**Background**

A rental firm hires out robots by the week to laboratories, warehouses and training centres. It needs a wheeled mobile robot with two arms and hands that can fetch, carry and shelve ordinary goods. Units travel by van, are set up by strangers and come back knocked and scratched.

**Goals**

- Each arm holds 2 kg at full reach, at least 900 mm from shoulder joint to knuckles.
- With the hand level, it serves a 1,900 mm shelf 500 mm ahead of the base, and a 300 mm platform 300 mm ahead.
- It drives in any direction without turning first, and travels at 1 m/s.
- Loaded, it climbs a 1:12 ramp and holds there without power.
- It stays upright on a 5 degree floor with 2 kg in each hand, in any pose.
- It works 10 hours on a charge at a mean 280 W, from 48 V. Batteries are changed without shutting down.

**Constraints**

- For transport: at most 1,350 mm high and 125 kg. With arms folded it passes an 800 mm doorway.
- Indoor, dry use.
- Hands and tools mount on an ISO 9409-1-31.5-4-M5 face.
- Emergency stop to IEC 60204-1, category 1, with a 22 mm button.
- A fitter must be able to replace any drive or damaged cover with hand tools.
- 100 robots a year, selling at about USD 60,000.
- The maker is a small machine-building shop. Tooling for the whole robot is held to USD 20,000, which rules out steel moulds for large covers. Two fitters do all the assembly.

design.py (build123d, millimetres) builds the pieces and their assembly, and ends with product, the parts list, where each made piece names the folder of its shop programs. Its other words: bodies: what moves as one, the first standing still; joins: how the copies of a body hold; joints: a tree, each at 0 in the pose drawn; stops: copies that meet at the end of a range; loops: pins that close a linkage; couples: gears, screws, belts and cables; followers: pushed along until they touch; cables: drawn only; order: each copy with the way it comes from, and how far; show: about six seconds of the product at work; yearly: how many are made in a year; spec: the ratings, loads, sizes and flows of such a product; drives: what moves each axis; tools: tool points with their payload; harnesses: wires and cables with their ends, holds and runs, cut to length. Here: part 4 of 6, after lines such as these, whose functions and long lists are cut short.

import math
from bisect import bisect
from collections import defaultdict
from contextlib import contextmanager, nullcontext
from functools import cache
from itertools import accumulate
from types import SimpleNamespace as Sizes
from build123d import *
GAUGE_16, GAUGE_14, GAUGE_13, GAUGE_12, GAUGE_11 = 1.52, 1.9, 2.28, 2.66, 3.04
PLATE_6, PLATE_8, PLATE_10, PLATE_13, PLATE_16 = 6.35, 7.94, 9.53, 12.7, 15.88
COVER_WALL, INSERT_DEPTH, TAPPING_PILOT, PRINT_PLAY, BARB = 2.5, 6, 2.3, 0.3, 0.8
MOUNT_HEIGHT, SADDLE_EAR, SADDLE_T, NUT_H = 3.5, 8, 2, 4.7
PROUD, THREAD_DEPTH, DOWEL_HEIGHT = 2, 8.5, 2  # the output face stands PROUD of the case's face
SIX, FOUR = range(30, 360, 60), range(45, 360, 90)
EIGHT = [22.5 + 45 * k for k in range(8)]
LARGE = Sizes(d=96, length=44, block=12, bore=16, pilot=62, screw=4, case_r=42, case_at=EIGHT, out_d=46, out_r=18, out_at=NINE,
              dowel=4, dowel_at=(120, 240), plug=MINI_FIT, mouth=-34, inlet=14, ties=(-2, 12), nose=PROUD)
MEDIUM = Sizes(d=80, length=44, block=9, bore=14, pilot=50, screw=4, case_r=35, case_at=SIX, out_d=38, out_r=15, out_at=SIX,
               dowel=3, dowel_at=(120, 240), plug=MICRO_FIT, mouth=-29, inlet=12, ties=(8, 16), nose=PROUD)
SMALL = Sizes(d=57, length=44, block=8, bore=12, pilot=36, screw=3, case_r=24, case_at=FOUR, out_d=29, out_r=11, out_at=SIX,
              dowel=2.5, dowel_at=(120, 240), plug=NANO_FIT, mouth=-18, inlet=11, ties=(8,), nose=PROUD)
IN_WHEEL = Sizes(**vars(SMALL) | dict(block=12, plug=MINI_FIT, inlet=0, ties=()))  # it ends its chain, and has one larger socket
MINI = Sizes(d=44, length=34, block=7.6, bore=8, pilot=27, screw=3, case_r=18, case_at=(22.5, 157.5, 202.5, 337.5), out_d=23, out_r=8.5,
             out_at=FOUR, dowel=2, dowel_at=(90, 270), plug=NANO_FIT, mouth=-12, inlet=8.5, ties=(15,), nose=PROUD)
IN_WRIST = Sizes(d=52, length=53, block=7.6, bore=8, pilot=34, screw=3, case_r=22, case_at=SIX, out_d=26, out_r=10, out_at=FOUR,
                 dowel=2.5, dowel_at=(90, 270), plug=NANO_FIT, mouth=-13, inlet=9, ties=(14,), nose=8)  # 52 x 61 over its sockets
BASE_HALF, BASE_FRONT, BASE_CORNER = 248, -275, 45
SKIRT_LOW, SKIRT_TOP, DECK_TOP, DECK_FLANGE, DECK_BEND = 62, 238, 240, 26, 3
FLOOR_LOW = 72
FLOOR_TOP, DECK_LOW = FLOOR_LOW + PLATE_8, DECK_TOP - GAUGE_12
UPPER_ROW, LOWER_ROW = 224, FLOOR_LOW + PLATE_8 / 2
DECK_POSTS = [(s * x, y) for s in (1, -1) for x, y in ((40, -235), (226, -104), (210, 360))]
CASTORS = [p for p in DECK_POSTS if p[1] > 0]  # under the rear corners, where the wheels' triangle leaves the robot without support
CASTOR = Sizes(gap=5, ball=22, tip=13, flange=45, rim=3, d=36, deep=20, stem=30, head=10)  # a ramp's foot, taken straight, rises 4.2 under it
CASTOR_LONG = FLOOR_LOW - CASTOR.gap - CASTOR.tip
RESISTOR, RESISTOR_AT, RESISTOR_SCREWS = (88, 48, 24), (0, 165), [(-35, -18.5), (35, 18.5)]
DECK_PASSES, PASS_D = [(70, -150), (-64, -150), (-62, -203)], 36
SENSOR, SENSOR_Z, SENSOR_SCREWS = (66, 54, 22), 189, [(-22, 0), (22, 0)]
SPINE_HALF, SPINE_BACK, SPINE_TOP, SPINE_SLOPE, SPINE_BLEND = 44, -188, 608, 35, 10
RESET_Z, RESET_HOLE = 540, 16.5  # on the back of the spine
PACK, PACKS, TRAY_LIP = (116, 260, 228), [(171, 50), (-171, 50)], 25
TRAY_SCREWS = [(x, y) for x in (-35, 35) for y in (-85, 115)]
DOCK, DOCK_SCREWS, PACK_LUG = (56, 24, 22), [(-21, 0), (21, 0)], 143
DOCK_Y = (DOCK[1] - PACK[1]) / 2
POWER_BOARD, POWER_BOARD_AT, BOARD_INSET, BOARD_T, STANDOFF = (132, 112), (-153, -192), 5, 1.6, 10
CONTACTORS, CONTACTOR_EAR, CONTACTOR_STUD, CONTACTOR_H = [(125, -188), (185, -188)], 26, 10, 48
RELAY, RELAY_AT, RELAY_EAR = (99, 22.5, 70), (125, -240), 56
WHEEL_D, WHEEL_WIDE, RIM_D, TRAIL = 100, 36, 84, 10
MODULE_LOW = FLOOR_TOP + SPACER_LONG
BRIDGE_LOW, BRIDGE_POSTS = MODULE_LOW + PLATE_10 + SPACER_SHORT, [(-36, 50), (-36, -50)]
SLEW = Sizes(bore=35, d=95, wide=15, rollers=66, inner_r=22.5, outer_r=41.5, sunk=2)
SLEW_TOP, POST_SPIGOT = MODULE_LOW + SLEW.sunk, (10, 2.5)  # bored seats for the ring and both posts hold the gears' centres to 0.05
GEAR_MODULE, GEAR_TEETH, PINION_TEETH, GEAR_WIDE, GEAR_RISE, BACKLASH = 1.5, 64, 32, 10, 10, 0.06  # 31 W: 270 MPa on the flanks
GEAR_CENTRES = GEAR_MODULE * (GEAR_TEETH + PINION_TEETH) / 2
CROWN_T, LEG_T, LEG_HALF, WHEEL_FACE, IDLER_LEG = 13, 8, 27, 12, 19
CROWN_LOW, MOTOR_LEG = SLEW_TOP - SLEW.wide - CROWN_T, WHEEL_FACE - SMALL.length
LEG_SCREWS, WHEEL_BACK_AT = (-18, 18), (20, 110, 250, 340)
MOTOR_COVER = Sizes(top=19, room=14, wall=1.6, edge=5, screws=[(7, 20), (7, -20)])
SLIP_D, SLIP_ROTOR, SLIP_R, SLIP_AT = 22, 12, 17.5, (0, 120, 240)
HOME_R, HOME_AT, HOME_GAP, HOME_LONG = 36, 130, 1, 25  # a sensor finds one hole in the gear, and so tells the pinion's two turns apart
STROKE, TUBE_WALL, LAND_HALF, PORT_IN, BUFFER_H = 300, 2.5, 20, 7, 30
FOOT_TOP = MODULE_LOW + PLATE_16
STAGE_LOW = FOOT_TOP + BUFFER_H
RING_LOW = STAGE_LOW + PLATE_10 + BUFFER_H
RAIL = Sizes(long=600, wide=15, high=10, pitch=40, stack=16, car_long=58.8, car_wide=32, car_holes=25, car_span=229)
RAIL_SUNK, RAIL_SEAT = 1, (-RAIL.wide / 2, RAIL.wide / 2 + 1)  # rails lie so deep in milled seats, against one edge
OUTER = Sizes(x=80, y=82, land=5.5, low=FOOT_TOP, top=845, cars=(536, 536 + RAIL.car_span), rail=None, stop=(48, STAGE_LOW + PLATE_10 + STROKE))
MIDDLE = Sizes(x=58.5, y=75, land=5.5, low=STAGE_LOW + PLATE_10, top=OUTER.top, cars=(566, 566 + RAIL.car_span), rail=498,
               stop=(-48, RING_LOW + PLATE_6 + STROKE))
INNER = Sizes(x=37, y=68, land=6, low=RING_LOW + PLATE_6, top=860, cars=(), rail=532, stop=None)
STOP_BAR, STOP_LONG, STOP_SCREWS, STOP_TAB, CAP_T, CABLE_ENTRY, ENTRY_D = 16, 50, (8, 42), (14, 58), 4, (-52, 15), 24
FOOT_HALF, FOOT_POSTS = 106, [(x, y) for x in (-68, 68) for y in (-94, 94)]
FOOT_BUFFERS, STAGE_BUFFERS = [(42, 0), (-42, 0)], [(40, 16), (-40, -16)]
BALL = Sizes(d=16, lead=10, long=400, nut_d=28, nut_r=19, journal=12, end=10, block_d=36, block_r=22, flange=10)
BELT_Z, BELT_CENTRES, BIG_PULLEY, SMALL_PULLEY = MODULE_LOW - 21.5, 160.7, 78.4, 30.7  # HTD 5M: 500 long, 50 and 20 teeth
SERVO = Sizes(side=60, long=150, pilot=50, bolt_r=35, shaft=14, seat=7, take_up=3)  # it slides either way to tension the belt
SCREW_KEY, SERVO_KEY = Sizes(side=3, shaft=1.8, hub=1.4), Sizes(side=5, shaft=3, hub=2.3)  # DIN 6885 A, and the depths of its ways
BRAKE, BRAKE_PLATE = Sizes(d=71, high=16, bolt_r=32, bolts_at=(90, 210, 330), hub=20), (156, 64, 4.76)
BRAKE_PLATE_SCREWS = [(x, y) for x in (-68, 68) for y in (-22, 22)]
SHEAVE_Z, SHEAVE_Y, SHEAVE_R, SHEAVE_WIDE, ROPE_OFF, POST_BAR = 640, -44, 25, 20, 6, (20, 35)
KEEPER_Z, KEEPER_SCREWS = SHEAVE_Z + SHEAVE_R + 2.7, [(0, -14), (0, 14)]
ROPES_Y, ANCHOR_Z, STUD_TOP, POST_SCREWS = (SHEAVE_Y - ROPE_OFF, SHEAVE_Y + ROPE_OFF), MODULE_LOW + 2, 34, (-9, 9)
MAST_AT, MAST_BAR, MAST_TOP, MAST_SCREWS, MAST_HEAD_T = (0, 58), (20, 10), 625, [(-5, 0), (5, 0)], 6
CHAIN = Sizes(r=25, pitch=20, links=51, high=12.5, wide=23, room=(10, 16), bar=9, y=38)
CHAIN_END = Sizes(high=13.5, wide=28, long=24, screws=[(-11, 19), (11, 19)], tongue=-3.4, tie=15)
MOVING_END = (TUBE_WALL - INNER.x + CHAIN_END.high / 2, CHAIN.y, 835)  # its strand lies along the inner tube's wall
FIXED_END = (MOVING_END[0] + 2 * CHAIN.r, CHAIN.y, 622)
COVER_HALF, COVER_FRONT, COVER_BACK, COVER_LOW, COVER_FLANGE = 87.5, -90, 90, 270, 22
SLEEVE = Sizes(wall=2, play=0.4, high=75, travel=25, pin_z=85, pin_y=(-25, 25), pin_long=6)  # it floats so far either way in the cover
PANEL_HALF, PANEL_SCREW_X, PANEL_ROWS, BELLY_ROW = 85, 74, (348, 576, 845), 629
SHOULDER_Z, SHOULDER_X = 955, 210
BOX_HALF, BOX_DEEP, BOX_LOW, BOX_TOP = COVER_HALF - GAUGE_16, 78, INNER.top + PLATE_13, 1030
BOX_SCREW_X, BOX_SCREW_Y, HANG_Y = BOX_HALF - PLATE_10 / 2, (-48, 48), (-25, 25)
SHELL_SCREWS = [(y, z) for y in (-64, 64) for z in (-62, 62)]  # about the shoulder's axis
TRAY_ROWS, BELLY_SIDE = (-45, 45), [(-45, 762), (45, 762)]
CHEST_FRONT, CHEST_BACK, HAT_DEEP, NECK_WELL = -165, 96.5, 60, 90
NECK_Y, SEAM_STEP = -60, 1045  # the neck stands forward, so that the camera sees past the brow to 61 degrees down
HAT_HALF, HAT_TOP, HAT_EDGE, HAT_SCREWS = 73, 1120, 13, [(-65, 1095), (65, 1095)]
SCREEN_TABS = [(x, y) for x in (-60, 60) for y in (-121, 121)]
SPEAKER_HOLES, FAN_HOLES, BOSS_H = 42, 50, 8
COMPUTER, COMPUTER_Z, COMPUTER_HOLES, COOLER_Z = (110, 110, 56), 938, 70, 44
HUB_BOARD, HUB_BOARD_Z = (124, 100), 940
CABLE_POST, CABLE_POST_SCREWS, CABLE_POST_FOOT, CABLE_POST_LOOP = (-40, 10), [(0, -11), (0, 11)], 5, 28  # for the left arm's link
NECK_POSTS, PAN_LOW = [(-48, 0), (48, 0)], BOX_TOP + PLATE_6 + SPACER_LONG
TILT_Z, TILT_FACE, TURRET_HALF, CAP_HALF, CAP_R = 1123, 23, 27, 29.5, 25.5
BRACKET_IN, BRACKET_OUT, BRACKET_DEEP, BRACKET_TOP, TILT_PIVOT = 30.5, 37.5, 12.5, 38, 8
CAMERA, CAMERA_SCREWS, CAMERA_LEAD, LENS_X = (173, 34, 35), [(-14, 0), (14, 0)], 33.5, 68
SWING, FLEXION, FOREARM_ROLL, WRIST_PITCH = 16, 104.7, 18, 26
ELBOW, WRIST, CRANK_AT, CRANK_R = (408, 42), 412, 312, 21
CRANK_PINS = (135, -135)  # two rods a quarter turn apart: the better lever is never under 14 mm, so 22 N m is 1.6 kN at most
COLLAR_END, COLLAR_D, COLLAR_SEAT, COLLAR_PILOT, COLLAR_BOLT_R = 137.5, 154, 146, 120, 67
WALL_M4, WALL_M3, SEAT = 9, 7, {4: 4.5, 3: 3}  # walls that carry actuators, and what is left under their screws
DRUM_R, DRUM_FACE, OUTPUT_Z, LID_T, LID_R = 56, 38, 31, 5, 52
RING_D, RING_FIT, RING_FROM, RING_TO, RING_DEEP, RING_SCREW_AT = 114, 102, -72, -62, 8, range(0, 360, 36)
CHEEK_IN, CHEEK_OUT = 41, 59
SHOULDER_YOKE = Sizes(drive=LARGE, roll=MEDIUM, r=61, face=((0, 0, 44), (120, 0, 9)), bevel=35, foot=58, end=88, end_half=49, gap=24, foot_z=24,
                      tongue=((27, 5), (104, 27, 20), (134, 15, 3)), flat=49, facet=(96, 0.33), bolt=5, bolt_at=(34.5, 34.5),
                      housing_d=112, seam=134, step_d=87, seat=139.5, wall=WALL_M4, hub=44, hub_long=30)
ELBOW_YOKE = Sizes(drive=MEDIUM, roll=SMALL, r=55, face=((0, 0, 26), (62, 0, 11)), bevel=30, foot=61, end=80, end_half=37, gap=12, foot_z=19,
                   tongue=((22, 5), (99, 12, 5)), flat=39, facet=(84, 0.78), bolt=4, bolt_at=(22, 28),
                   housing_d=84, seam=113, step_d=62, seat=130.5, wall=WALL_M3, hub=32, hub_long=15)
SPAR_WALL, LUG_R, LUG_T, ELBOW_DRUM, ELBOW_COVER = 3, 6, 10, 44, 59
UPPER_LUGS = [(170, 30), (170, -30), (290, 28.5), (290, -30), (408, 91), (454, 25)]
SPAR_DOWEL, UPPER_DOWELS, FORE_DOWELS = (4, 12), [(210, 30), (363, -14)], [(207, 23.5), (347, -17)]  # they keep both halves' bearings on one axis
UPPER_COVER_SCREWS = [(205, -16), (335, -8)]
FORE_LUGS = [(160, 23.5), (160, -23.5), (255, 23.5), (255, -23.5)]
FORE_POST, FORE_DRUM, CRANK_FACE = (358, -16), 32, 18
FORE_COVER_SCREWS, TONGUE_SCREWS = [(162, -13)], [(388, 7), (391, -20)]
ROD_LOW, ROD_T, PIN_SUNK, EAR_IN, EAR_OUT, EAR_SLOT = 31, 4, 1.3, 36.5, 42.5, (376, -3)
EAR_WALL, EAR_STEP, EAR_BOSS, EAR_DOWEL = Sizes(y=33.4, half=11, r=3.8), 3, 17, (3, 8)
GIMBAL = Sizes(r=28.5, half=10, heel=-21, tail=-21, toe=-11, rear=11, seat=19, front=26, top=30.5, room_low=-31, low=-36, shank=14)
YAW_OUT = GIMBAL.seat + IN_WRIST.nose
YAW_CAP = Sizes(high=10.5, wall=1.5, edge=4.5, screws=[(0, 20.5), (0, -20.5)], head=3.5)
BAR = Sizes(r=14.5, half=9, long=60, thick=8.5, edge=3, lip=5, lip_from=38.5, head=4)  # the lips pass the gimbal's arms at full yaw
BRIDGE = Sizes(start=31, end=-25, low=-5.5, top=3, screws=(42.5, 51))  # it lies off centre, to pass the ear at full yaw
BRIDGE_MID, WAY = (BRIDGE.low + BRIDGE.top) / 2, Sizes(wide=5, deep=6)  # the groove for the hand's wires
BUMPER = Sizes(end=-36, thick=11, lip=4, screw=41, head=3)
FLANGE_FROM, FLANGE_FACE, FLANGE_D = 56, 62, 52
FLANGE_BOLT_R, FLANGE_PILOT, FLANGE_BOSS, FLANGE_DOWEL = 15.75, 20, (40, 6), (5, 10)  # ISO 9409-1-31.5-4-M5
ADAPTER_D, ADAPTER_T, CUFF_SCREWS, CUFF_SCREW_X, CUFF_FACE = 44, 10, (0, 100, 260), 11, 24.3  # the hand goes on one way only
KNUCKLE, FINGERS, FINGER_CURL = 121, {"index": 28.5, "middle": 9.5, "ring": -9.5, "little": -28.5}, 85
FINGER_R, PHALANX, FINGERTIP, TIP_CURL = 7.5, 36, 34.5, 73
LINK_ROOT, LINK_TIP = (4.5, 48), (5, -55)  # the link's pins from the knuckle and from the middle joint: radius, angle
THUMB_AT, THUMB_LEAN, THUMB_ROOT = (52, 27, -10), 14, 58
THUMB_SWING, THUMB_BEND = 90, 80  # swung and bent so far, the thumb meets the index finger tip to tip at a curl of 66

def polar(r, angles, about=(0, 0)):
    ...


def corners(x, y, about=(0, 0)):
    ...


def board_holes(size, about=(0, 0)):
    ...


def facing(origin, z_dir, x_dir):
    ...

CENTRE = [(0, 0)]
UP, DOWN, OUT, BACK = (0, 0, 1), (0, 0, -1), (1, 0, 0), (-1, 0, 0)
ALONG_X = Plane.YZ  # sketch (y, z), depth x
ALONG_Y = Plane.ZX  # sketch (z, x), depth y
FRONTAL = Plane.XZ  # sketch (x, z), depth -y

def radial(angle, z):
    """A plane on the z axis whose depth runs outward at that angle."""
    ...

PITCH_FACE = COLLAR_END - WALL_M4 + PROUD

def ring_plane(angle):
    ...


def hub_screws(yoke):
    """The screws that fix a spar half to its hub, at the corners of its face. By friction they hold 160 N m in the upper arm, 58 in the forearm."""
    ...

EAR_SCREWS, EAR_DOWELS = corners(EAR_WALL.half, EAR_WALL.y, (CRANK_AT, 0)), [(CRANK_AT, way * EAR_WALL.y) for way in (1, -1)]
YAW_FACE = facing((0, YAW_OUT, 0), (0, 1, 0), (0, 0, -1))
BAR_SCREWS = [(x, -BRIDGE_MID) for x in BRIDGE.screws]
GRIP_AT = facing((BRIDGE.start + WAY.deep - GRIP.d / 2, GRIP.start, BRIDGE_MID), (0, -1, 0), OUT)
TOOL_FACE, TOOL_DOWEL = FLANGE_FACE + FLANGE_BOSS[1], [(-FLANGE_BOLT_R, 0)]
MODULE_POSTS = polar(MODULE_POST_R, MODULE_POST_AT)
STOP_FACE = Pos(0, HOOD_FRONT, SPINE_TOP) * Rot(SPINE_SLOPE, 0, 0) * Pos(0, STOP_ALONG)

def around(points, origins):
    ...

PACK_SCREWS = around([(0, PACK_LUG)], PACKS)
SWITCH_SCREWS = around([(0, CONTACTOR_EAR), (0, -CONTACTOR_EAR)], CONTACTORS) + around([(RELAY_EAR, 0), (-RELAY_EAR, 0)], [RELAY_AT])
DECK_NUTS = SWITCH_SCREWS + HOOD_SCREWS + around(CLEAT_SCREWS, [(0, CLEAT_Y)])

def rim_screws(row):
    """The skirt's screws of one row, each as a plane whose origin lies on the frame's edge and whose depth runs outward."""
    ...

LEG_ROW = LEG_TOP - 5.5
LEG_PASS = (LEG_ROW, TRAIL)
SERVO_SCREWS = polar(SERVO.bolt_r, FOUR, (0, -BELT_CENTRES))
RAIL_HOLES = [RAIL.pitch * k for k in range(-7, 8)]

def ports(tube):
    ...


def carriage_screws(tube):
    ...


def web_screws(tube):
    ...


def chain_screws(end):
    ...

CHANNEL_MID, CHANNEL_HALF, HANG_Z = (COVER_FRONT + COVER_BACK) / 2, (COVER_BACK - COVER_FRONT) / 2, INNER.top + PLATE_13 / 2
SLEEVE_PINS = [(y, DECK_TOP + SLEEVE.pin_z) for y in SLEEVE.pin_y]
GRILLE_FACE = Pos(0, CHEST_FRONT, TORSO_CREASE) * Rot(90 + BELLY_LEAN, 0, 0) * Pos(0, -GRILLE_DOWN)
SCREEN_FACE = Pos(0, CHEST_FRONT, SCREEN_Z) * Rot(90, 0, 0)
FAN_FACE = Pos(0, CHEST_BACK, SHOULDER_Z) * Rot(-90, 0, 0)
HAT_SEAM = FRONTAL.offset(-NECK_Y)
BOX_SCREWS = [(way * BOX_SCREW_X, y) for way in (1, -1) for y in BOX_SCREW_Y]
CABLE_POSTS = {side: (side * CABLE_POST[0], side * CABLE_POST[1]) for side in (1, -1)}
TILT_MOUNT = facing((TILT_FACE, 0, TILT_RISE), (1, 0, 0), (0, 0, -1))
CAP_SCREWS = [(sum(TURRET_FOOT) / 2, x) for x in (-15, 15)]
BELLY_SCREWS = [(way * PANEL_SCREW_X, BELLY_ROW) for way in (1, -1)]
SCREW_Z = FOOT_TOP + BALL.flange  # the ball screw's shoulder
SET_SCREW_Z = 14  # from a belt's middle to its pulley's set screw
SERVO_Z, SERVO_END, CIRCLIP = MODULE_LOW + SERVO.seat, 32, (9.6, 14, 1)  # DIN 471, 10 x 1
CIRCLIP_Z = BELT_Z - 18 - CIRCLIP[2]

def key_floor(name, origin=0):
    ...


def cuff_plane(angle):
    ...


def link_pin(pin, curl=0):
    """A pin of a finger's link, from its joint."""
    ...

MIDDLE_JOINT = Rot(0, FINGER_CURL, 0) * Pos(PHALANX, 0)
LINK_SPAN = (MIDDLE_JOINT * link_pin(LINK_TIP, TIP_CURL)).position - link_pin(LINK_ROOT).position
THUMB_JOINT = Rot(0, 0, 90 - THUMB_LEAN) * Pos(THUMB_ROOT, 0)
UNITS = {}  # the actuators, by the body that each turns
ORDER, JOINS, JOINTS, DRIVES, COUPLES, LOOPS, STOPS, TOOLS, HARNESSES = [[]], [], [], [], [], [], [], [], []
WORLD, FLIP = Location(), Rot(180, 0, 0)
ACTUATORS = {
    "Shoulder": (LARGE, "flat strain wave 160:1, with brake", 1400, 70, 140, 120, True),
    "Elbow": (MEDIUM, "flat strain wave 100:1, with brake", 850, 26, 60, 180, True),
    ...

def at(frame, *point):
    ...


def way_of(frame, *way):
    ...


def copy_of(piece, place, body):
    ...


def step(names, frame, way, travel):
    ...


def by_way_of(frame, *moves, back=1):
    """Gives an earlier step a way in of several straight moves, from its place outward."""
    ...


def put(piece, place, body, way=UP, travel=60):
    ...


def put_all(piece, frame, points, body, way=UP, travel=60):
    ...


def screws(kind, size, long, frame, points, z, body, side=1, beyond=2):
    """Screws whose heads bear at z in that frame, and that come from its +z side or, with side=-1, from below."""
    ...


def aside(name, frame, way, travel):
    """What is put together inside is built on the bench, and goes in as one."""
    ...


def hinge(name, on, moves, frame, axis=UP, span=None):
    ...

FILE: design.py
def drive(joint, kind, pair, ratio=1, speed=None):
    rated, peak, fastest, brake = ACTUATORS[kind][3:]
    DRIVES.append({"joint": joint, "by": pair, "rated": rated * ratio, "peak": peak * ratio, "speed": speed or fastest / ratio, "brake": brake})


def actuator(kind, case_at, output_at, fixed, moving, wall=None, travel=70, group=None):
    """Sets an actuator against its wall from behind, and screws it on; in a group, it gets its tie saddle on the bench."""
    unit = ACTUATORS[kind][0]
    with aside(group, case_at, DOWN, travel) if group else nullcontext():
        pair = step([copy_of(f"{kind} actuator case", case_at, fixed), copy_of(f"{kind} actuator output", output_at, moving)], case_at, DOWN, travel)
    UNITS[moving] = Sizes(case=pair[0], size=unit, face=case_at)
    screws("Button" if wall else "Cap", unit.screw, 12 if wall or unit.screw == 4 else 10, case_at, polar(unit.case_r, unit.case_at),
           (wall or SEAT[unit.screw]) - unit.nose, fixed)
    return pair


def output_screws(unit, frame, head, long, body):
    return screws("Cap", unit.screw, long, frame, polar(unit.out_r, unit.out_at), head, body)


def bearing(name, place, host, outer_body, inner_body, way=DOWN, ring=0):
    """Presses a bearing into its host by the outer ring or, with ring=1, onto it by the inner."""
    rings = step([copy_of(f"{name} outer ring", place, outer_body), copy_of(f"{name} inner ring", place, inner_body)], place, way, 12)
    JOINS.append([rings[ring], host, "press"])


def pressed(piece, frame, points, host, body, way=UP, travel=10):
    names = put_all(piece, frame, points, body, way, travel)
    JOINS.extend([name, host, "press"] for name in names)
    return names


def lined(piece, place, host, body):
    JOINS.append([put(piece, place, body, UP, 15), host, "glue"])


def wheel_module(name, axis, turn, heading):
    fixed, fork, wheel, pinion = Pos(*axis) * Rot(0, 0, turn), f"{name} fork", f"{name} wheel", f"{name} pinion"
    swivel = Pos(*axis) * Rot(0, 0, heading)
    axle = swivel * facing((TRAIL, 0, WHEEL_D / 2), (0, 1, 0), UP)
    hub_face, bridge_top = axle * Pos(0, 0, WHEEL_FACE), fixed * Pos(0, 0, BRIDGE_LOW + PLATE_6)
    motor = bridge_top * Pos(-GEAR_CENTRES, 0, -PROUD) * FLIP
    meshed = motor * Rot(0, 0, (heading - turn) * GEAR_TEETH / PINION_TEETH + 180 / PINION_TEETH)
    put_all("Long spacer", fixed * Pos(0, 0, FLOOR_TOP), MODULE_POSTS, "base")
    with aside(f"{name} wheel module", WORLD, UP, 160):
        put("Module plate", fixed * Pos(0, 0, MODULE_LOW), "base")
        slew = Pos(0, 0, SLEW_TOP - SLEW.wide)
        step([copy_of("Slewing outer ring", fixed * slew, "base"), copy_of("Slewing inner ring", swivel * slew, fork)], WORLD, DOWN, 30)
        screws("Cap", 4, 18, fixed * slew, polar(SLEW.outer_r, EIGHT), 4.4, "base", -1)
        put("Fork crown", swivel * Pos(0, 0, CROWN_LOW), fork, DOWN)
        screws("Cap", 4, 16, swivel, polar(SLEW.inner_r, FOUR), CROWN_LOW + 5, fork, -1)
        gear = put("Steering gear", swivel * Pos(0, 0, SLEW_TOP), fork)
        screws("Cap", 4, 20, swivel, polar(SLEW.inner_r, range(0, 360, 90)), SLEW_TOP + 12, fork)
        put_all("Short spacer", fixed * Pos(0, 0, MODULE_LOW + PLATE_10), BRIDGE_POSTS, "base", UP, 30)
        with aside(f"{name} steering drive", WORLD, UP, 60):
            put("Steering bridge", fixed * Pos(0, 0, BRIDGE_LOW), "base")
            steering = actuator("Light", motor, meshed, "base", pinion, PLATE_6)
            cog = put("Steering pinion", meshed, pinion)
            output_screws(MINI, meshed, 15, 20, pinion)
            slip = step([copy_of("Slip ring stator", bridge_top, "base"),
                         copy_of("Slip ring rotor", bridge_top * Rot(0, 0, heading - turn), fork)], WORLD, UP, 50)
            screws("Cap", 3, 8, bridge_top, polar(SLIP_R, SLIP_AT), 2.5, "base")
        screws("Cap", 5, 35, bridge_top, BRIDGE_POSTS, 0, "base")
        home_at = fixed * Pos(*polar(HOME_R, [HOME_AT])[0], SLEW_TOP + GEAR_RISE + GEAR_WIDE + HOME_GAP)
        home = put("Home sensor", home_at, "base", UP, 30)
        put_all("Nut", bridge_top, polar(HOME_R, [HOME_AT]), "base", UP, 30)
        leg_at = axle * Pos(0, 0, MOTOR_LEG) * FLIP
        with aside(f"{name} wheel drive", WORLD, DOWN, 40):
            leg = put("Motor leg", leg_at, fork)
            lined("Leg liner", leg_at * Pos(*LEG_PASS), leg, fork)
            traction = step([copy_of("Wheel actuator case", hub_face, fork), copy_of("Wheel actuator output", hub_face, wheel)], axle, UP, 30)
            screws("Cap", 3, 14, leg_at, polar(SMALL.case_r, WHEEL_BACK_AT), LEG_T, fork)
            with aside(f"{name} tyre", axle, UP, 50):
                hub, tread = put("Wheel hub", axle, wheel), put("Tread", axle, wheel)
            output_screws(SMALL, hub_face, 2.8, 10, wheel)
            bearing("Bearing 6801", axle * Pos(0, 0, IDLER_LEG), hub, fork, wheel, UP, ring=1)
        screws("Cap", 4, 16, leg_at, [(LEG_ROW, y) for y in LEG_SCREWS], LEG_T, fork)
        put("Motor cover", leg_at, fork, UP, 30)
        screws("Cap", 3, 10, leg_at, MOTOR_COVER.screws, LEG_T + SEAT[3], fork)
        put("Idler leg", axle * Pos(0, 0, IDLER_LEG), fork, UP, 30)
        screws("Cap", 4, 12, axle, [(LEG_ROW, y) for y in LEG_SCREWS], IDLER_LEG + LEG_T + 5, fork)
    screws("Cap", 6, 65, fixed, MODULE_POSTS, FLOOR_LOW, "base", -1)
    JOINS.append([tread, hub, "glue"])
    hinge(f"{name} steering", "base", fork, fixed * slew)
    hinge(f"{name} wheel", fork, wheel, axle)
    hinge(f"{name} pinion", "base", pinion, motor, DOWN)
    COUPLES.append({"follows": f"{name} pinion", "drive": f"{name} steering", "ratio": -GEAR_TEETH / PINION_TEETH, "between": [cog, gear]})
    drive(f"{name} steering", "Light", steering, GEAR_TEETH / PINION_TEETH)
    drive(f"{name} wheel", "Wheel", traction)
    return Sizes(name=name, swivel=swivel, top=bridge_top, leg=leg, slip=slip, steering=UNITS[pinion], home=home, home_at=home_at,
                 traction=Sizes(case=traction[0], size=IN_WHEEL, face=hub_face))


def guides(tube, body, outside, outside_body):
    covered = [x for x in RAIL_HOLES if any(abs(tube.rail + x - z) <= 34 for z in outside.cars)]
    for way in (1, -1):
        side = lambda z: facing((way * (tube.x - RAIL_SUNK), 0, z), (way, 0, 0), UP)
        _, *cars = step([copy_of("Rail", side(tube.rail), body)] + [copy_of("Carriage", side(z), outside_body) for z in outside.cars], side(0), UP, 30)
        screws("Cap", 3, 10, side(tube.rail), [(x, 0) for x in RAIL_HOLES if x not in covered], 5.5, body)
        screws("Cap", 3, 10, side(tube.rail), [(x, 0) for x in covered], 5.5, body)
        ORDER[-1][-1]["aside"] = dict.fromkeys(cars, [0, 0, -2 * RAIL.pitch])


def stage_round(name, tube, body):
    """Screws two side plates with their stop blocks to the carriages of the stage inside, and closes the box with its webs."""
    halves = (Rot(0, 0, 180), WORLD)
    for hand_of, half in zip(("right", "left"), halves):
        with aside(f"{name.lower()} {hand_of} side", half, OUT, 40):
            put(f"{name} side", half, body)
            place = half * Pos(tube.x - TUBE_WALL - STOP_BAR / 2, *tube.stop)
            block = put("Stop block", place, body, BACK, 20)
            screws("Button", 5, 12, place * ALONG_X.location, [(0, z) for z in STOP_SCREWS], STOP_BAR / 2 + TUBE_WALL, body)
        screws("Button", 3, 10, half * ALONG_X.location, carriage_screws(tube), tube.x, body)
    for half in halves:
        face = half * FRONTAL.offset(tube.y).location
        web = put(f"{name} web", face, body)
        by_way_of(face, (0, 0, 5), (0, 10, 0), (0, 0, 20))
        screws("Countersunk", 3, 8, face, web_screws(tube), 0, body)
    return block, web


SERVO_AT = Pos(0, -BELT_CENTRES, SERVO_Z)


def lift():
    sheave_at = facing((0, SHEAVE_Y, SHEAVE_Z), (0, 1, 0), OUT)
    put_all("Long spacer", Pos(0, 0, FLOOR_TOP), FOOT_POSTS, "base")
    with aside("lift", WORLD, UP, 200):
        foot = put("Lift foot", Pos(0, 0, MODULE_LOW), "base")
        rests = put_all("Buffer", Pos(0, 0, FOOT_TOP), FOOT_BUFFERS, "base")
        shoulder = Pos(0, 0, SCREW_Z)
        step([copy_of("Screw bearing housing", shoulder, "base"), copy_of("Screw bearing race", shoulder, "lift screw")], WORLD, UP, 40)
        screws("Cap", 4, 16, shoulder, polar(BALL.block_r, FOUR), -4, "base")
        mast = put("Cable mast", Pos(*MAST_AT, FOOT_TOP), "base", UP, 550)
        screws("Cap", 4, 30, Pos(*MAST_AT), MAST_SCREWS, MODULE_LOW, "base", -1)
        put("Mast head", WORLD, "base")
        screws("Cap", 4, 16, Pos(*MAST_AT), MAST_SCREWS, MAST_TOP + MAST_HEAD_T, "base")
        chain = step([copy_of("Energy chain", Pos(0, CHAIN.y), "base"), copy_of("Chain bracket", Pos(FIXED_END), "base"),
                      copy_of("Chain bracket", Pos(MOVING_END), "torso")], WORLD, OUT, 10)
        by_way_of(WORLD, (2, 0, 0), (0, -40, 0))
        screws("Button", 3, 12, ALONG_X.location, chain_screws(FIXED_END), FIXED_END[0] - CHAIN_END.high / 2 - MAST_HEAD_T, "base", -1)
        with aside("moving stages", WORLD, UP, 800):  # the chain's free end is drawn up through them on a cord
            put("Inner tube", WORLD, "torso")
            with aside("stage ring", WORLD, DOWN, 60):
                ring = put("Stage ring", Pos(0, 0, RING_LOW), "torso")
                for piece in ("Rope stud", "Nut"):  # the ropes' other ends are led out of the tube's top
                    put_all(piece, Pos(0, 0, INNER.low), [(SHEAVE_R, y) for y in ROPES_Y], "torso", UP, 40)
            screws("Cap", 6, 20, WORLD, ports(INNER), RING_LOW, "torso", -1)
            guides(INNER, "torso", MIDDLE, "middle stage")
            upper_stop, _ = stage_round("Middle", MIDDLE, "middle stage")
            guides(MIDDLE, "middle stage", OUTER, "base")
            with aside("stage floor", WORLD, DOWN, 400):
                floor = put("Stage floor", Pos(0, 0, STAGE_LOW), "middle stage")
                screw, nut = step([copy_of("Ball screw", shoulder, "lift screw"), copy_of("Ball nut", Pos(0, 0, STAGE_LOW), "middle stage")],
                                  WORLD, DOWN, 420)
                screws("Cap", 5, 20, WORLD, polar(BALL.nut_r, FOUR), STAGE_LOW - 10, "middle stage", -1)
                JOINS.append([put("Screw guard", Pos(0, 0, MIDDLE.low), "middle stage", UP, 400), nut, "glue"])
                cushions = put_all("Buffer", Pos(0, 0, MIDDLE.low), STAGE_BUFFERS, "middle stage")
            screws("Cap", 6, 25, WORLD, ports(MIDDLE), STAGE_LOW, "middle stage", -1)
            with aside("sheave post", WORLD, UP, 690):
                post = put("Sheave post", Pos(0, SHEAVE_Y, MIDDLE.low), "middle stage")
                with aside("sheave", WORLD, UP, 60):
                    pressed("Sheave bush", sheave_at * Pos(0, 0, -SHEAVE_WIDE / 2), CENTRE, put("Sheave", sheave_at, "sheave"), "sheave", travel=25)
                pressed("Sheave axle", sheave_at * Pos(0, 0, -POST_BAR[1] / 2), CENTRE, post, "middle stage", DOWN, 40)
            screws("Cap", 6, 20, WORLD, [(0, SHEAVE_Y + y) for y in POST_SCREWS], STAGE_LOW, "middle stage", -1)
        anchors = [(-SHEAVE_R, y) for y in ROPES_Y]
        put_all("Nut", Pos(0, 0, FOOT_TOP), anchors, "base", BACK, 70)
        put_all("Rope stud", Pos(0, 0, ANCHOR_Z), anchors, "base")
        by_way_of(WORLD, (0, 0, 300), (-5.5, 0, 0), (0, 0, 450))  # let down past the sheave, so that the ropes fall into its open fork
        put_all("Nut", Pos(0, 0, MODULE_LOW - NUT_H), anchors, "base", DOWN, 15)  # these set the ropes to share the load
        put("Rope keeper", Pos(0, SHEAVE_Y, KEEPER_Z), "middle stage", UP, 200)
        screws("Cap", 3, 10, Pos(0, SHEAVE_Y, KEEPER_Z), KEEPER_SCREWS, GAUGE_11, "middle stage", beyond=200)
        put("Lock nut", shoulder * Pos(0, 0, -35), "lift screw", DOWN)
        servo = step([copy_of("Lift servo case", SERVO_AT, "base"), copy_of("Lift servo rotor", SERVO_AT, "lift rotor")], WORLD, UP, 60)
        screws("Cap", 5, 20, SERVO_AT, polar(SERVO.bolt_r, FOUR), 8, "base")
        put_all("Nut", Pos(0, 0, MODULE_LOW - NUT_H), SERVO_SCREWS, "base", DOWN, 15)
        big_at, small_at = Pos(0, 0, BELT_Z) * FLIP, Pos(0, -BELT_CENTRES, BELT_Z)
        put("Pulley key", key_floor("Pulley key").location, "lift screw", UP, 10)
        put("Servo key", Pos(0, -BELT_CENTRES) * key_floor("Servo key").location, "lift rotor", UP, 10)
        big, small = put("Screw pulley", big_at, "lift screw"), put("Servo pulley", small_at, "lift rotor", DOWN)
        JOINS.append([put("Circlip", Pos(0, 0, CIRCLIP_Z), "lift screw", DOWN, 20), screw, "snap"])
        put("Brake key", key_floor("Brake key").location, "lift screw", UP, 10)
        put("End washer", SERVO_AT * Pos(0, 0, -SERVO_END - 2), "lift rotor", DOWN, 20)
        screws("Cap", 5, 12, SERVO_AT, CENTRE, -SERVO_END - 2, "lift rotor", -1)
        for place, shaft, key, long, body in ((big_at, BALL.end, SCREW_KEY, 10, "lift screw"), (small_at, SERVO.shaft, SERVO_KEY, 6, "lift rotor")):
            screws("Set", 4, long, place * radial(0, SET_SCREW_Z).location, CENTRE, shaft / 2 - key.shaft + key.side + long, body)
        belt = copy_of("Lift belt", Pos(0, 0, BELT_Z), "base")
        ORDER[-1].append({"put": [belt], "in_place": "wound"})  # looped on with the servo slid in, then tensioned
        lower_stop, front_web = stage_round("Outer", OUTER, "base")
        entry = FRONTAL.offset(OUTER.y).location * Pos(CABLE_ENTRY[0], FOOT_TOP + CABLE_ENTRY[1])
        JOINS.append([put("Column grommet", entry, "base", UP, 8), front_web, "snap"])
        screws("Cap", 6, 30, WORLD, ports(OUTER), MODULE_LOW, "base", -1)
        for piece, stage, body in (("Outer cap", OUTER, "base"), ("Middle cap", MIDDLE, "middle stage")):
            put(piece, Pos(0, 0, stage.top), body, UP, 80)
            screws("Button", 6, 16, WORLD, ports(stage), stage.top + CAP_T, body)
        screws("Button", 3, 8, ALONG_X.location, chain_screws(MOVING_END), -INNER.x, "torso", -1)
    screws("Cap", 6, 75, WORLD, FOOT_POSTS, FOOT_TOP, "base")
    with aside("screw brake", WORLD, DOWN, 30):
        put("Brake plate", Pos(0, 0, FLOOR_LOW - BRAKE_PLATE[2]), "base")
        step([copy_of(f"Screw brake {part}", Pos(0, 0, FLOOR_LOW), body) for part, body in (("stator", "base"), ("rotor", "lift screw"))], WORLD, UP, 20)
        screws("Button", 4, 12, WORLD, polar(BRAKE.bolt_r, BRAKE.bolts_at), FLOOR_LOW - BRAKE_PLATE[2], "base", -1)
    screws("Button", 5, 12, WORLD, BRAKE_PLATE_SCREWS, FLOOR_LOW - BRAKE_PLATE[2], "base", -1)
    for name, on, moves, low, high in (("lift", "base", "middle stage", [floor, rests[0]], [floor, lower_stop]),
                                       ("lift top stage", "middle stage", "torso", [ring, cushions[0]], [ring, upper_stop])):
        JOINTS.append({"name": name, "type": "slide", "on": on, "moves": moves, "at": [0, 0, OUTER.cars[1]], "axis": UP, "range": [0, STROKE]})
        STOPS.extend([{"joint": name, "at": 0, "between": low}, {"joint": name, "at": STROKE, "between": high}])
    hinge("lift screw", "base", "lift screw", shoulder)
    hinge("lift rotor", "base", "lift rotor", SERVO_AT)
    hinge("sheave", "middle stage", "sheave", sheave_at)  # the ropes turn it
    COUPLES.extend([{"follows": "lift screw", "drive": "lift", "ratio": -360 / BALL.lead, "between": [screw, nut], "unit": True},
                    {"follows": "lift rotor", "drive": "lift screw", "between": [small, big], "belt": belt},
                    {"follows": "lift top stage", "drive": "lift", "ratio": 1, "cable": True}])
    # 1.27 N m (3.8 peak) x 2.5 x 2 pi x 0.9 / 10 mm at the middle stage; the ropes give the torso half the force at twice the speed
    # The loaded torso puts 1.4 N m on the screw. The driver closes both brakes when that torque is lost, as it is if the belt parts.
    DRIVES.append({"joint": "lift", "by": servo, "rated": 1790, "peak": 5370, "speed": 75, "brake": True})
    return Sizes(foot=foot, servo=servo[0], mast=mast, chain=chain)


def mounted_board(piece, size, frame, body):
    """frame lies on the far face of the sheet that the standoffs are pressed into."""
    put(piece, frame * Pos(0, 0, STANDOFF), body, UP, 30)
    screws("Button", 3, 6, frame, board_holes(size), STANDOFF + BOARD_T, body)


def chassis():
    for x, y in PACKS:
        put("Pack tray", Pos(x, y, FLOOR_TOP), "base")
        screws("Button", 4, 10, Pos(x, y), TRAY_SCREWS, FLOOR_TOP + GAUGE_14, "base")
        put("Pack dock", Pos(x, y + DOCK_Y, FLOOR_TOP + GAUGE_14), "base")
        screws("Cap", 4, 16, Pos(x, y + DOCK_Y), DOCK_SCREWS, FLOOR_TOP + GAUGE_14 + 6, "base")
    put_all("Deck post", Pos(0, 0, FLOOR_TOP), DECK_POSTS, "base", UP, 160)
    screws("Cap", 6, 20, WORLD, [p for p in DECK_POSTS if p not in CASTORS], FLOOR_LOW, "base", -1)
    castor_posts = put_all("Castor post", Pos(0, 0, FLOOR_LOW) * FLIP, [(x, -y) for x, y in CASTORS], "base")
    screws("Cap", 6, 30, WORLD, CASTORS, FLOOR_LOW - CASTOR.head, "base", -1, beyond=60)
    for post, (x, y) in zip(castor_posts, CASTORS):
        pressed("Ball castor", Pos(x, y, FLOOR_LOW - CASTOR_LONG) * FLIP, CENTRE, post, "base", UP, 40)
    put("Braking resistor", Pos(*RESISTOR_AT, FLOOR_TOP), "base")  # on heat paste: the floor plate is its sink
    screws("Cap", 4, 10, Pos(*RESISTOR_AT, FLOOR_TOP), RESISTOR_SCREWS, 3.5, "base")
    deck, under = Pos(0, 0, DECK_TOP), Pos(0, 0, DECK_LOW)
    with aside("deck", WORLD, UP, 700):
        sheet = put("Deck", WORLD, "base")
        pressed("Standoff", under, board_holes(POWER_BOARD, POWER_BOARD_AT), sheet, "base", DOWN, 12)
        for size, points in ((4, DECK_NUTS), (5, PACK_SCREWS)):
            pressed(f"Clinch nut M{size}", under * FLIP, [(x, -y) for x, y in points], sheet, "base")
        for on in rim_screws(UPPER_ROW):
            pressed("Clinch nut M4", on.offset(-GAUGE_12).location * FLIP, CENTRE, sheet, "base")
        JOINS.extend([name, sheet, "snap"] for name in put_all("Deck grommet", deck, DECK_PASSES, "base", UP, 20))
    screws("Button", 6, 16, WORLD, DECK_POSTS, DECK_TOP, "base")
    put("Guard sleeve", deck * Pos(0, CHANNEL_MID), "sleeve", UP, 650)
    mounted_board("Power board", POWER_BOARD, under * Pos(*POWER_BOARD_AT), "base")
    put_all("Contactor", deck, CONTACTORS, "base")
    put_all("Nut", deck * Pos(0, 0, CONTACTOR_H + 1), around([(CONTACTOR_STUD, 0), (-CONTACTOR_STUD, 0)], CONTACTORS), "base", UP, 15)
    put("Safety relay", deck * Pos(*RELAY_AT), "base")
    screws("Button", 4, 10, deck, SWITCH_SCREWS, 4, "base")


def shoulder_axis(side, x):
    """A frame on the J1 axis, z outward."""
    return facing((side * x, 0, SHOULDER_Z), (side, 0, 0), (0, -1, 0))


SIDES = {"left": 1, "right": -1}  # the robot's own left, which lies on +x
TRAY_AT = FRONTAL.offset(BOX_DEEP).location
COMPUTER_AT, HUB_BOARD_AT = TRAY_AT * Pos(0, COMPUTER_Z, GAUGE_11), facing((0, -BOX_DEEP - GAUGE_11, HUB_BOARD_Z), (0, 1, 0), BACK)
COOLER_AT = COMPUTER_AT * Pos(0, 0, COOLER_Z) * FLIP


def shoulder_box():
    with aside("shoulder box", WORLD, UP, 100):
        put("Shoulder floor", Pos(0, 0, INNER.top), "torso")
        put_all("Cable post", Pos(0, 0, BOX_LOW), CABLE_POSTS.values(), "torso")
        screws("Button", 4, 12, WORLD, around(CABLE_POST_SCREWS, CABLE_POSTS.values()), BOX_LOW + CABLE_POST_FOOT, "torso")
        for name, side in SIDES.items():
            wall = facing((side * BOX_HALF, 0, SHOULDER_Z), (side, 0, 0), (0, side, 0))
            with aside(f"{name} shoulder side", WORLD, UP, 40):
                put("Shoulder side", wall, "torso")
                put("Shoulder collar", wall, "torso")
                screws("Cap", 5, 20, wall, polar(COLLAR_BOLT_R, SIX), -PLATE_10, "torso", -1)
                face = shoulder_axis(side, PITCH_FACE)
                drive(f"{name} shoulder pitch", "Shoulder", actuator("Shoulder", face, face, "torso", f"{name} shoulder"))
        screws("Cap", 5, 25, WORLD, BOX_SCREWS, INNER.top, "torso", -1)
    screws("Cap", 6, 25, WORLD, ports(INNER), BOX_LOW, "torso")
    with aside("computer tray", TRAY_AT, UP, 60):
        pressed("Standoff", HUB_BOARD_AT, board_holes(HUB_BOARD), put("Computer tray", TRAY_AT, "torso"), "torso", DOWN, 12)
        put("Computer", COMPUTER_AT, "torso")
        screws("Button", 3, 8, TRAY_AT, corners(COMPUTER_HOLES / 2, COMPUTER_HOLES / 2, (0, COMPUTER_Z)), 0, "torso", -1)
        put("Fan", COOLER_AT, "torso", DOWN, 30)
        screws("Button", 3, 8, COOLER_AT, corners(FAN_HOLES / 2, FAN_HOLES / 2), -2, "torso", -1)
        mounted_board("Hub board", HUB_BOARD, HUB_BOARD_AT, "torso")
    screws("Button", 4, 10, TRAY_AT, [(way * BOX_SCREW_X, SHOULDER_Z + z) for way in (1, -1) for z in TRAY_ROWS], GAUGE_11, "torso")
    put("Shoulder roof", Pos(0, 0, BOX_TOP), "torso")
    screws("Cap", 5, 16, WORLD, BOX_SCREWS, BOX_TOP + PLATE_6, "torso")


NECK_AT = Pos(0, NECK_Y)
TURRET_AT = NECK_AT * Pos(0, 0, PAN_LOW + PROUD)
PAN_CASE, TILT_CASE = TURRET_AT * Rot(0, 0, 90), TURRET_AT * TILT_MOUNT

def neck():
    horn_at, tilt = facing((TILT_FACE, NECK_Y, TILT_Z), OUT, (0, 1, 0)), Pos(0, NECK_Y, TILT_Z)
    put_all("Long spacer", Pos(0, NECK_Y, BOX_TOP + PLATE_6), NECK_POSTS, "torso")
    with aside("neck", WORLD, UP, 80):
        put("Neck plate", Pos(0, NECK_Y, PAN_LOW), "torso")
        drive("neck pan", "Light", actuator("Light", PAN_CASE, TURRET_AT, "torso", "turret", PLATE_6), speed=60)
        put("Neck turret", TURRET_AT, "turret")
        output_screws(MINI, TURRET_AT, 7, 14, "turret")
        drive("neck tilt", "Light", actuator("Light", TILT_CASE, horn_at, "turret", "head"), speed=60)
        by_way_of(WORLD, (-4.2, 0, 0), (0, 60, 0), back=2)
        put("Neck cap", TURRET_AT, "turret")
        screws("Button", 3, 8, TURRET_AT * ALONG_Y.location, CAP_SCREWS, CAP_R, "turret")
    screws("Cap", 6, 65, NECK_AT, NECK_POSTS, PAN_LOW + PLATE_6, "torso")
    lined("Horn liner", horn_at, put("Tilt horn", horn_at, "head"), "head")
    with aside("camera", WORLD, UP, 60):
        put("Camera bracket", tilt, "head")
        camera = step([copy_of(piece, tilt * Pos(0, 0, BRACKET_TOP), "head") for piece in ("Camera glass", "Camera body")], WORLD, UP, 20)
        screws("Button", 3, 8, tilt, CAMERA_SCREWS, BRACKET_TOP - 3, "head", -1)
    JOINS.append([*camera, "glue"])
    output_screws(MINI, horn_at, BRACKET_IN + 3.5 - TILT_FACE, 16, "head")
    put("Tilt pivot", facing((-TURRET_HALF, NECK_Y, TILT_Z), BACK, UP), "turret", UP, 20)
    hinge("neck pan", "torso", "turret", TURRET_AT, UP, (-80, 80))
    hinge("neck tilt", "turret", "head", horn_at, UP, (-60, 60))


def roll_axis(x):
    """A frame on a link's long axis: z along the link, x toward its drive side."""
    return facing((x, 0, 0), OUT, UP)


def roll_joint(name, yoke, kind, pieces, frame, turned_frame, fixed, moving):
    """Closes a yoke with its roll housing and actuator, and screws the next link's hub on."""
    face, output = frame * roll_axis(yoke.seat + PROUD), turned_frame * roll_axis(yoke.seat + PROUD)
    with aside(name, frame, OUT, 70):
        put(pieces[0], frame * roll_axis(yoke.end), fixed)
        pair = actuator(kind, face, output, fixed, moving)
    screws("Cap", yoke.bolt, 30, frame * roll_axis(yoke.end), corners(*yoke.bolt_at[::-1]), 20, fixed)
    put(pieces[1], output, moving)
    output_screws(yoke.roll, output, yoke.wall, yoke.wall + 7, moving)
    drive(name, kind, pair)


def dowelled(piece, frame, points, body):
    """Puts on a spar's first half, with the dowels for the second."""
    with aside(f"{body} drive half", frame, UP, 60):
        half = put(piece, frame, body)
        pressed("Spar dowel", frame * Pos(0, 0, -SPAR_DOWEL[1] / 2), points, half, body, DOWN)
    return half


def shrouds(piece, frame, cheeks, body):
    for place in (frame, frame * FLIP):
        clip = put(piece, place, body, (0, 1, 0), 40)
        JOINS.extend([clip, name, "snap"] for name in cheeks)


def hand(name, side, frame):
    """A bought hand of six axes; frame is its flange, z the back of a left hand and the palm of a right one."""
    parts, back = [copy_of(f"{name.capitalize()} palm", frame, f"{name} hand")], frame * Rot(90 - 90 * side, 0, 0)
    axes = []
    for finger, y in FINGERS.items():
        knuckle = back * Pos(KNUCKLE, side * y)
        parts.append(copy_of("Finger", knuckle * Rot(0, FINGER_CURL, 0), f"{name} {finger} finger"))
        hinge(f"{name} {finger} finger", f"{name} hand", f"{name} {finger} finger", knuckle, (0, 1, 0), (-FINGER_CURL, 0))
        axes.append((f"{name} {finger} finger", parts[0], parts[-1]))
        tip, link = f"{name} {finger} fingertip", f"{name} {finger} link"
        tip_at = knuckle * MIDDLE_JOINT * Rot(0, TIP_CURL, 0)
        link_at = knuckle * Pos(link_pin(LINK_ROOT).position) * Rot(0, math.degrees(math.atan2(-LINK_SPAN.Z, LINK_SPAN.X)), 0)
        parts += [copy_of("Fingertip", tip_at, tip), copy_of("Finger link", link_at, link)]
        hinge(tip, f"{name} {finger} finger", tip, tip_at, (0, 1, 0))
        hinge(link, f"{name} hand", link, link_at, (0, 1, 0))
        LOOPS.append({"between": [link, tip], "at": at(link_at, LINK_SPAN.length, 0, 0), "axis": way_of(knuckle, 0, 1, 0)})
    root = frame * Pos(THUMB_AT[0], THUMB_AT[1], side * THUMB_AT[2])
    parts += [copy_of("Thumb root", root, f"{name} thumb root"), *(copy_of(piece, root * THUMB_JOINT, f"{name} thumb") for piece in ("Thumb", "Thumb tip"))]
    hinge(f"{name} thumb swing", f"{name} hand", f"{name} thumb root", root, (-side, 0, 0), (0, THUMB_SWING))
    hinge(f"{name} thumb bend", f"{name} thumb root", f"{name} thumb", root * THUMB_JOINT, DOWN, (0, THUMB_BEND))
    for joint, *pair in axes + [(f"{name} thumb swing", parts[0], parts[-3]), (f"{name} thumb bend", parts[-3], parts[-2])]:
        DRIVES.append({"joint": joint, "by": pair, "rated": 0.8, "peak": 1.2, "speed": 150})
    return step(parts, frame, OUT, 20)[0]


def arm(name, side):
    shoulder, yoke, upper, elbow, fore, wrist, tool = (f"{name} {link}" for link in
                                                       ("shoulder", "shoulder yoke", "upper arm", "elbow yoke", "forearm", "wrist", "hand"))
    f1 = facing((side * SHOULDER_X, 0, SHOULDER_Z), (0, -1, 0), (side, 0, 0))
    f2 = f1 * Rot(0, 0, side * SWING)
    f3 = f2 * Rot(90 - 90 * side, 0, 0)  # from here on, one arm is the other turned over
    drum = f3 * Pos(*ELBOW)
    f4 = drum * Rot(0, 0, FLEXION)
    f5 = f4 * Rot(side * FOREARM_ROLL, 0, 0)
    f6 = f5 * Pos(WRIST, 0) * Rot(0, 0, WRIST_PITCH)
    crank_at = f5 * Pos(CRANK_AT, 0, CRANK_FACE) * Rot(0, 0, WRIST_PITCH)
    rods = {f"{name} {which} rod": f5 * Pos(*polar(CRANK_R, [angle + WRIST_PITCH], (CRANK_AT, 0))[0], ROD_LOW)
            for which, angle in zip(("inner", "outer"), CRANK_PINS)}
    hinge(f"{name} shoulder pitch", "torso", shoulder, shoulder_axis(side, PITCH_FACE), (0, 0, -side), (-170, 170))
    hinge(f"{name} shoulder swing", shoulder, yoke, f1, (0, 0, side), (-90 - SWING, 90 - SWING))
    hinge(f"{name} upper roll", yoke, upper, f3 * Pos(SHOULDER_YOKE.seat, 0), (side, 0, 0), (-150, 150))
    hinge(f"{name} elbow", upper, elbow, drum, UP, (-FLEXION, round(140 - FLEXION, 1)))
    hinge(f"{name} forearm roll", elbow, fore, f4 * Pos(ELBOW_YOKE.seat, 0), (side, 0, 0), (-150 - FOREARM_ROLL, 150 - FOREARM_ROLL))
    hinge(f"{name} wrist pitch", fore, wrist, f6, UP, (-80 - WRIST_PITCH, 80 - WRIST_PITCH))
    hinge(f"{name} wrist yaw", wrist, tool, f6, (0, side, 0), (-60, 60))
    hinge(f"{name} crank", fore, f"{name} crank", crank_at)
    for rod, rod_at in rods.items():
        hinge(rod, f"{name} crank", rod, rod_at)
        LOOPS.append({"between": [rod, wrist], "at": at(rod_at, WRIST - CRANK_AT, 0, ROD_T / 2), "axis": way_of(f5, *UP)})

    # Shoulder
    pitch_face = shoulder_axis(side, PITCH_FACE)
    put("Shoulder hub", pitch_face, shoulder)
    output_screws(LARGE, pitch_face, 5, 12, shoulder)
    put("Shoulder housing", f1, shoulder, OUT, 30)
    for angle in RING_SCREW_AT:
        screws("Countersunk", 3, 12, f1 * ring_plane(angle).location, CENTRE, RING_D / 2, shoulder, beyond=50)
    swing_case = f1 * Pos(0, 0, OUTPUT_Z) * Rot(0, 0, 180)
    swing = actuator("Shoulder", swing_case, f2 * Pos(0, 0, OUTPUT_Z), shoulder, yoke, travel=100)
    drive(f"{name} shoulder swing", "Shoulder", swing)
    cheeks = [put("Shoulder drive cheek", f2, yoke)]
    output_screws(LARGE, f2 * Pos(0, 0, OUTPUT_Z), 9, 16, yoke)
    lid_at = f1 * Pos(0, 0, -DRUM_FACE)
    with aside(f"{name} shoulder lid", f1, DOWN, 40):
        bearing("Idler bearing", lid_at, put("Shoulder lid", lid_at, shoulder), shoulder, yoke)
    screws("Button", 3, 12, lid_at, polar(LID_R, FOUR), 0, shoulder, -1)
    cheeks.append(put("Shoulder idler cheek", f2 * FLIP, yoke))
    roll_joint(f"{name} upper roll", SHOULDER_YOKE, "Elbow", ("Upper roll housing", "Upper hub"), f2, f3, yoke, upper)
    shrouds("Shoulder shroud", f2, cheeks, yoke)
    for place, host in zip((f2, f2 * FLIP), cheeks):
        JOINS.append([put("Window plug", place * Pos(0, 0, CHEEK_OUT), yoke, UP, 30), host, "snap"])

    # Upper arm and elbow
    foot = SHOULDER_YOKE.hub / 2 + SPAR_WALL
    upper_spar_half = dowelled("Upper spar drive half", f3, UPPER_DOWELS, upper)
    screws("Cap", 4, 10, f3, hub_screws(SHOULDER_YOKE), foot, upper)
    elbow_case = drum * Pos(0, 0, OUTPUT_Z) * Rot(0, 0, 210)
    flex = actuator("Elbow", elbow_case, f4 * Pos(0, 0, OUTPUT_Z), upper, elbow)
    drive(f"{name} elbow", "Elbow", flex)
    with aside(f"{name} idler half", f3, DOWN, 40):
        bearing("Idler bearing", drum * Pos(0, 0, -DRUM_FACE), put("Upper spar idler half", f3, upper), upper, elbow)
    screws("Cap", 4, 10, f3, hub_screws(SHOULDER_YOKE), -foot, upper, -1)
    screws("Cap", 4, 20, f3, UPPER_LUGS, -LUG_T, upper, -1)
    with aside(f"{name} upper cover", f3, (0, 0, side), 70):
        cover = put(f"{name.capitalize()} upper front cover", f3, upper)
        pressed("Insert", f2 * Pos(0, 0, foot) * FLIP, [(x, -side * y) for x, y in UPPER_COVER_SCREWS], cover, upper)  # heat-set
    put(f"{name.capitalize()} upper rear cover", f3, upper, (0, 0, -side), 70)
    screws("Cap", 4, 60, f3, UPPER_COVER_SCREWS, -side * (foot + 4), upper, -side)
    elbow_cheeks = [put("Elbow cheek", place, elbow) for place in (f4, f4 * FLIP)]
    output_screws(MEDIUM, f4 * Pos(0, 0, OUTPUT_Z), 13, 20, elbow)
    roll_joint(f"{name} forearm roll", ELBOW_YOKE, "Forearm", ("Forearm roll housing", "Forearm hub"), f4, f5, elbow, fore)
    shrouds("Elbow shroud", f4, elbow_cheeks, elbow)
    for place, host in zip((f4, f4 * FLIP), elbow_cheeks):
        JOINS.append([put("Elbow cap", place * Pos(0, 0, CHEEK_OUT - GAUGE_16), elbow, UP, 10), host, "glue"])  # on tape, to be prised off

    # Forearm, wrist and hand
    foot = ELBOW_YOKE.hub / 2 + SPAR_WALL
    fore_spar_half = dowelled("Forearm spar drive half", f5, FORE_DOWELS, fore)
    screws("Cap", 3, 8, f5, hub_screws(ELBOW_YOKE), foot, fore)
    pitch_case = f5 * Pos(CRANK_AT, 0, CRANK_FACE) * Rot(0, 0, 90)
    pitch = actuator("Forearm", pitch_case, crank_at, fore, f"{name} crank")
    drive(f"{name} wrist pitch", "Forearm", pitch)
    yaw_case, bar_at = f6 * YAW_FACE, f6 * facing((0, YAW_OUT, 0), (0, 1, 0), OUT)
    put("Wrist crank", crank_at, f"{name} crank")
    output_screws(SMALL, crank_at, 7, 14, f"{name} crank")
    with aside(f"{name} cable half", f5, DOWN, 50):
        cable_half = put("Forearm spar cable half", f5, fore)
        bearing("Bearing 6802", f6 * Pos(0, 0, -EAR_IN) * FLIP, cable_half, fore, wrist)
    screws("Cap", 3, 8, f5, hub_screws(ELBOW_YOKE), -foot, fore, -1)
    screws("Cap", 4, 20, f5, FORE_LUGS, -LUG_T, fore, -1)
    screws("Cap", 4, 30, f5, [FORE_POST], -20, fore, -1)
    with aside(f"{name} gimbal", f5, UP, 20):
        gimbal = put("Wrist gimbal", f6, wrist)
        trunnion, = pressed("Cable trunnion", f6 * Pos(0, 0, GIMBAL.low) * FLIP, CENTRE, gimbal, wrist)
        lined("Trunnion liner", f6 * Pos(0, 0, GIMBAL.room_low) * FLIP, trunnion, wrist)
    for (rod, rod_at), way_up in zip(rods.items(), (WORLD, Pos(0, 0, ROD_T) * FLIP)):
        with aside(rod, f5, UP, 20):
            pressed("Rod bush", rod_at, [(0, 0), (WRIST - CRANK_AT, 0)], put("Push rod", rod_at * way_up, rod), rod)
        for x, body in ((0, f"{name} crank"), (WRIST - CRANK_AT, wrist)):
            put("Rod pin", rod_at * Pos(x, 0, GIMBAL.top - PIN_SUNK - ROD_LOW), body, UP, 20)
    pressed("Ear dowel", f5 * Pos(0, 0, EAR_IN + EAR_STEP - EAR_DOWEL[1]), EAR_DOWELS, fore_spar_half, fore)
    with aside(f"{name} ear", f5, UP, 20):
        bearing("Bearing 6902", f6 * Pos(0, 0, EAR_IN), put("Wrist ear", f5, fore), fore, wrist)
    screws("Cap", 3, 10, f5, EAR_SCREWS, EAR_IN + EAR_STEP, fore)
    yaw = actuator("Wrist", yaw_case, bar_at, wrist, tool, group=f"{name} yaw drive")  # once its link's plug is through the trunnion
    drive(f"{name} wrist yaw", "Wrist", yaw)
    put("Wrist drive bar", bar_at, tool, UP, 30)
    output_screws(IN_WRIST, bar_at, BAR.head, 10, tool)
    flange_at, bumper_at = f6 * ALONG_X.location, f6 * facing((BUMPER.screw, BRIDGE.end, BRIDGE_MID), (0, -1, 0), OUT)
    with aside(f"{name} hand", f6, OUT, 40):
        palm = hand(name, side, f6 * Pos(FLANGE_FACE, 0))
        with aside(f"{name} flange", f6, BACK, 30):  # threaded onto the hand's wires, once they are plugged into the palm
            flange = put("Tool flange", flange_at, tool)
            put("Wrist bumper", bumper_at, tool, UP, 20)
            screws("Cap", 3, 8, bumper_at, CENTRE, BUMPER.head, tool)
            tool_face = flange_at * Pos(0, 0, TOOL_FACE)
            with aside(f"{name} adapter", f6, OUT, 20):
                pressed("Flange dowel", tool_face * Pos(0, 0, -FLANGE_DOWEL[1] / 2), TOOL_DOWEL, put("Hand adapter", tool_face, tool), tool, DOWN)
            screws("Cap", 5, 16, tool_face, polar(FLANGE_BOLT_R, FOUR), 4.5, tool)
        grip = put("Cable grip", f6 * GRIP_AT, tool, BACK, 15)
        JOINS.append([grip, flange, "press"])
        for angle in CUFF_SCREWS:
            screws("Button", 3, 8, f6 * Pos(FLANGE_FACE, 0) * cuff_plane(angle).location, CENTRE, CUFF_FACE, tool)
    screws("Cap", 4, 12, bar_at, BAR_SCREWS, BAR.head, tool)
    cap_at = yaw_case * Pos(0, 0, -IN_WRIST.length) * FLIP
    put("Yaw cap", cap_at, wrist, UP, 20)
    screws("Cap", 3, 10, cap_at, YAW_CAP.screws, YAW_CAP.head, wrist)
    for piece, way in (("Forearm rod cover", 1), ("Forearm cable cover", -1)):
        put(piece, f5, fore, (0, 0, way), 70)
        screws("Cap", 3, 30, f5, FORE_COVER_SCREWS, way * (foot + 24), fore, way)
        screws("Button", 3, 8, f5, TONGUE_SCREWS, way * (EAR_OUT + 3), fore, way)
    TOOLS.append({"on": palm, "at": at(f6, FLANGE_FACE + 90, 0, -side * 30), "payload_kg": 2})
    return Sizes(name=name, side=side, f1=f1, f2=f2, f3=f3, f4=f4, f5=f5, f6=f6, upper_spar=upper_spar_half, fore_spar=fore_spar_half,
                 cable_half=cable_half, grip=grip, palm=palm,
                 units=[UNITS[body] for body in (shoulder, yoke, upper, elbow, fore, f"{name} crank", tool)])


def fitted_behind(piece, face, points, place):
    name = put(piece, place, "torso", DOWN, 30)
    put_all("Tapping screw", face * Pos(0, 0, -COVER_WALL - BOSS_H - 2) * FLIP, points, "torso", UP, 12)
    return name


def torso_covers():
    behind = Pos(0, 0, -COVER_WALL - BOSS_H)
    for name, side in SIDES.items():
        place = Pos(side * COVER_HALF, CHANNEL_MID) * Rot(0, 0, 90 - 90 * side)
        with aside(f"{name} channel", place, OUT, 40):
            channel = put("Cover channel", place, "torso")
            for way in (1, -1):
                pressed("Clinch nut M3", place * facing((PANEL_SCREW_X - COVER_HALF, way * (CHANNEL_HALF - GAUGE_16), 0), (0, -way, 0), UP),
                        [(z, 0) for z in (*PANEL_ROWS, BELLY_ROW)], channel, "torso")
            pressed("Clinch nut M3", place * facing((-GAUGE_16, 0, 0), BACK, (0, -1, 0)), BELLY_SIDE, channel, "torso")
            pin, _ = pressed("Sleeve pin", place * facing((0, 0, 0), BACK, (0, -1, 0)), SLEEVE_PINS, channel, "torso", DOWN)
        screws("Button", 4, 8, place * ALONG_X.location, [(y, HANG_Z) for y in HANG_Y], 0, "torso")
    span = [-SLEEVE.travel, SLEEVE.travel]
    JOINTS.append({"name": "sleeve", "type": "slide", "on": "torso", "moves": "sleeve", "at": [0, CHANNEL_MID, SLEEVE_PINS[0][1]], "axis": UP,
                   "range": span, "after": {"lift": SLEEVE.travel}})
    STOPS.extend({"joint": "sleeve", "at": end, "between": ["Guard sleeve-1", pin]} for end in span)
    for way, y in ((-1, COVER_FRONT), (1, COVER_BACK)):
        place = facing((0, y, 0), (0, way, 0), (-way, 0, 0))
        put("Cover panel", place, "torso", UP, 10)
        screws("Button", 3, 6, place, [(x * PANEL_SCREW_X, z) for x in (1, -1) for z in PANEL_ROWS], GAUGE_16, "torso")
    with aside("belly", WORLD, (0, -1, 0), 180):
        put("Belly cover", WORLD, "torso")
        fitted_behind("Loudspeaker", GRILLE_FACE, corners(SPEAKER_HOLES / 2, SPEAKER_HOLES / 2), GRILLE_FACE * behind)
    screws("Button", 3, 16, FRONTAL.location, BELLY_SCREWS, GAUGE_16 - COVER_FRONT + 11, "torso")
    put("Waist cover", WORLD, "torso", (0, 1, 0), 110)
    screws("Button", 3, 10, FRONTAL.location, BELLY_SCREWS, -CHEST_BACK, "torso", -1)
    with aside("chest", WORLD, (0, -1, 0), 180):
        put("Chest cover", WORLD, "torso")
        fitted_behind("Screen", SCREEN_FACE, SCREEN_TABS, SCREEN_FACE)
    with aside("back", WORLD, (0, 1, 0), 110):
        cover = put("Back cover", WORLD, "torso")
        pressed("Insert", HAT_SEAM.location, HAT_SCREWS, cover, "torso")  # heat-set
        fitted_behind("Fan", FAN_FACE, corners(FAN_HOLES / 2, FAN_HOLES / 2), FAN_FACE * behind)
    screws("Cap", 4, 16, HAT_SEAM.location, HAT_SCREWS, 10, "torso")
    for way in (1, -1):
        screws("Button", 3, 10, ALONG_X.location, around(SHELL_SCREWS, [(0, SHOULDER_Z)]), way * (BOX_HALF + 3), "torso", way)
        screws("Button", 3, 6, ALONG_X.location, around(BELLY_SIDE, [(CHANNEL_MID, 0)]), way * (COVER_HALF + 3), "torso", way)


SENSOR_AT, STOP_AT = FRONTAL.offset(-BASE_FRONT).location * Pos(0, SENSOR_Z), STOP_FACE * Pos(0, 0, GAUGE_16)
RESET_AT = facing((0, SPINE_BACK, RESET_Z), (0, 1, 0), OUT)
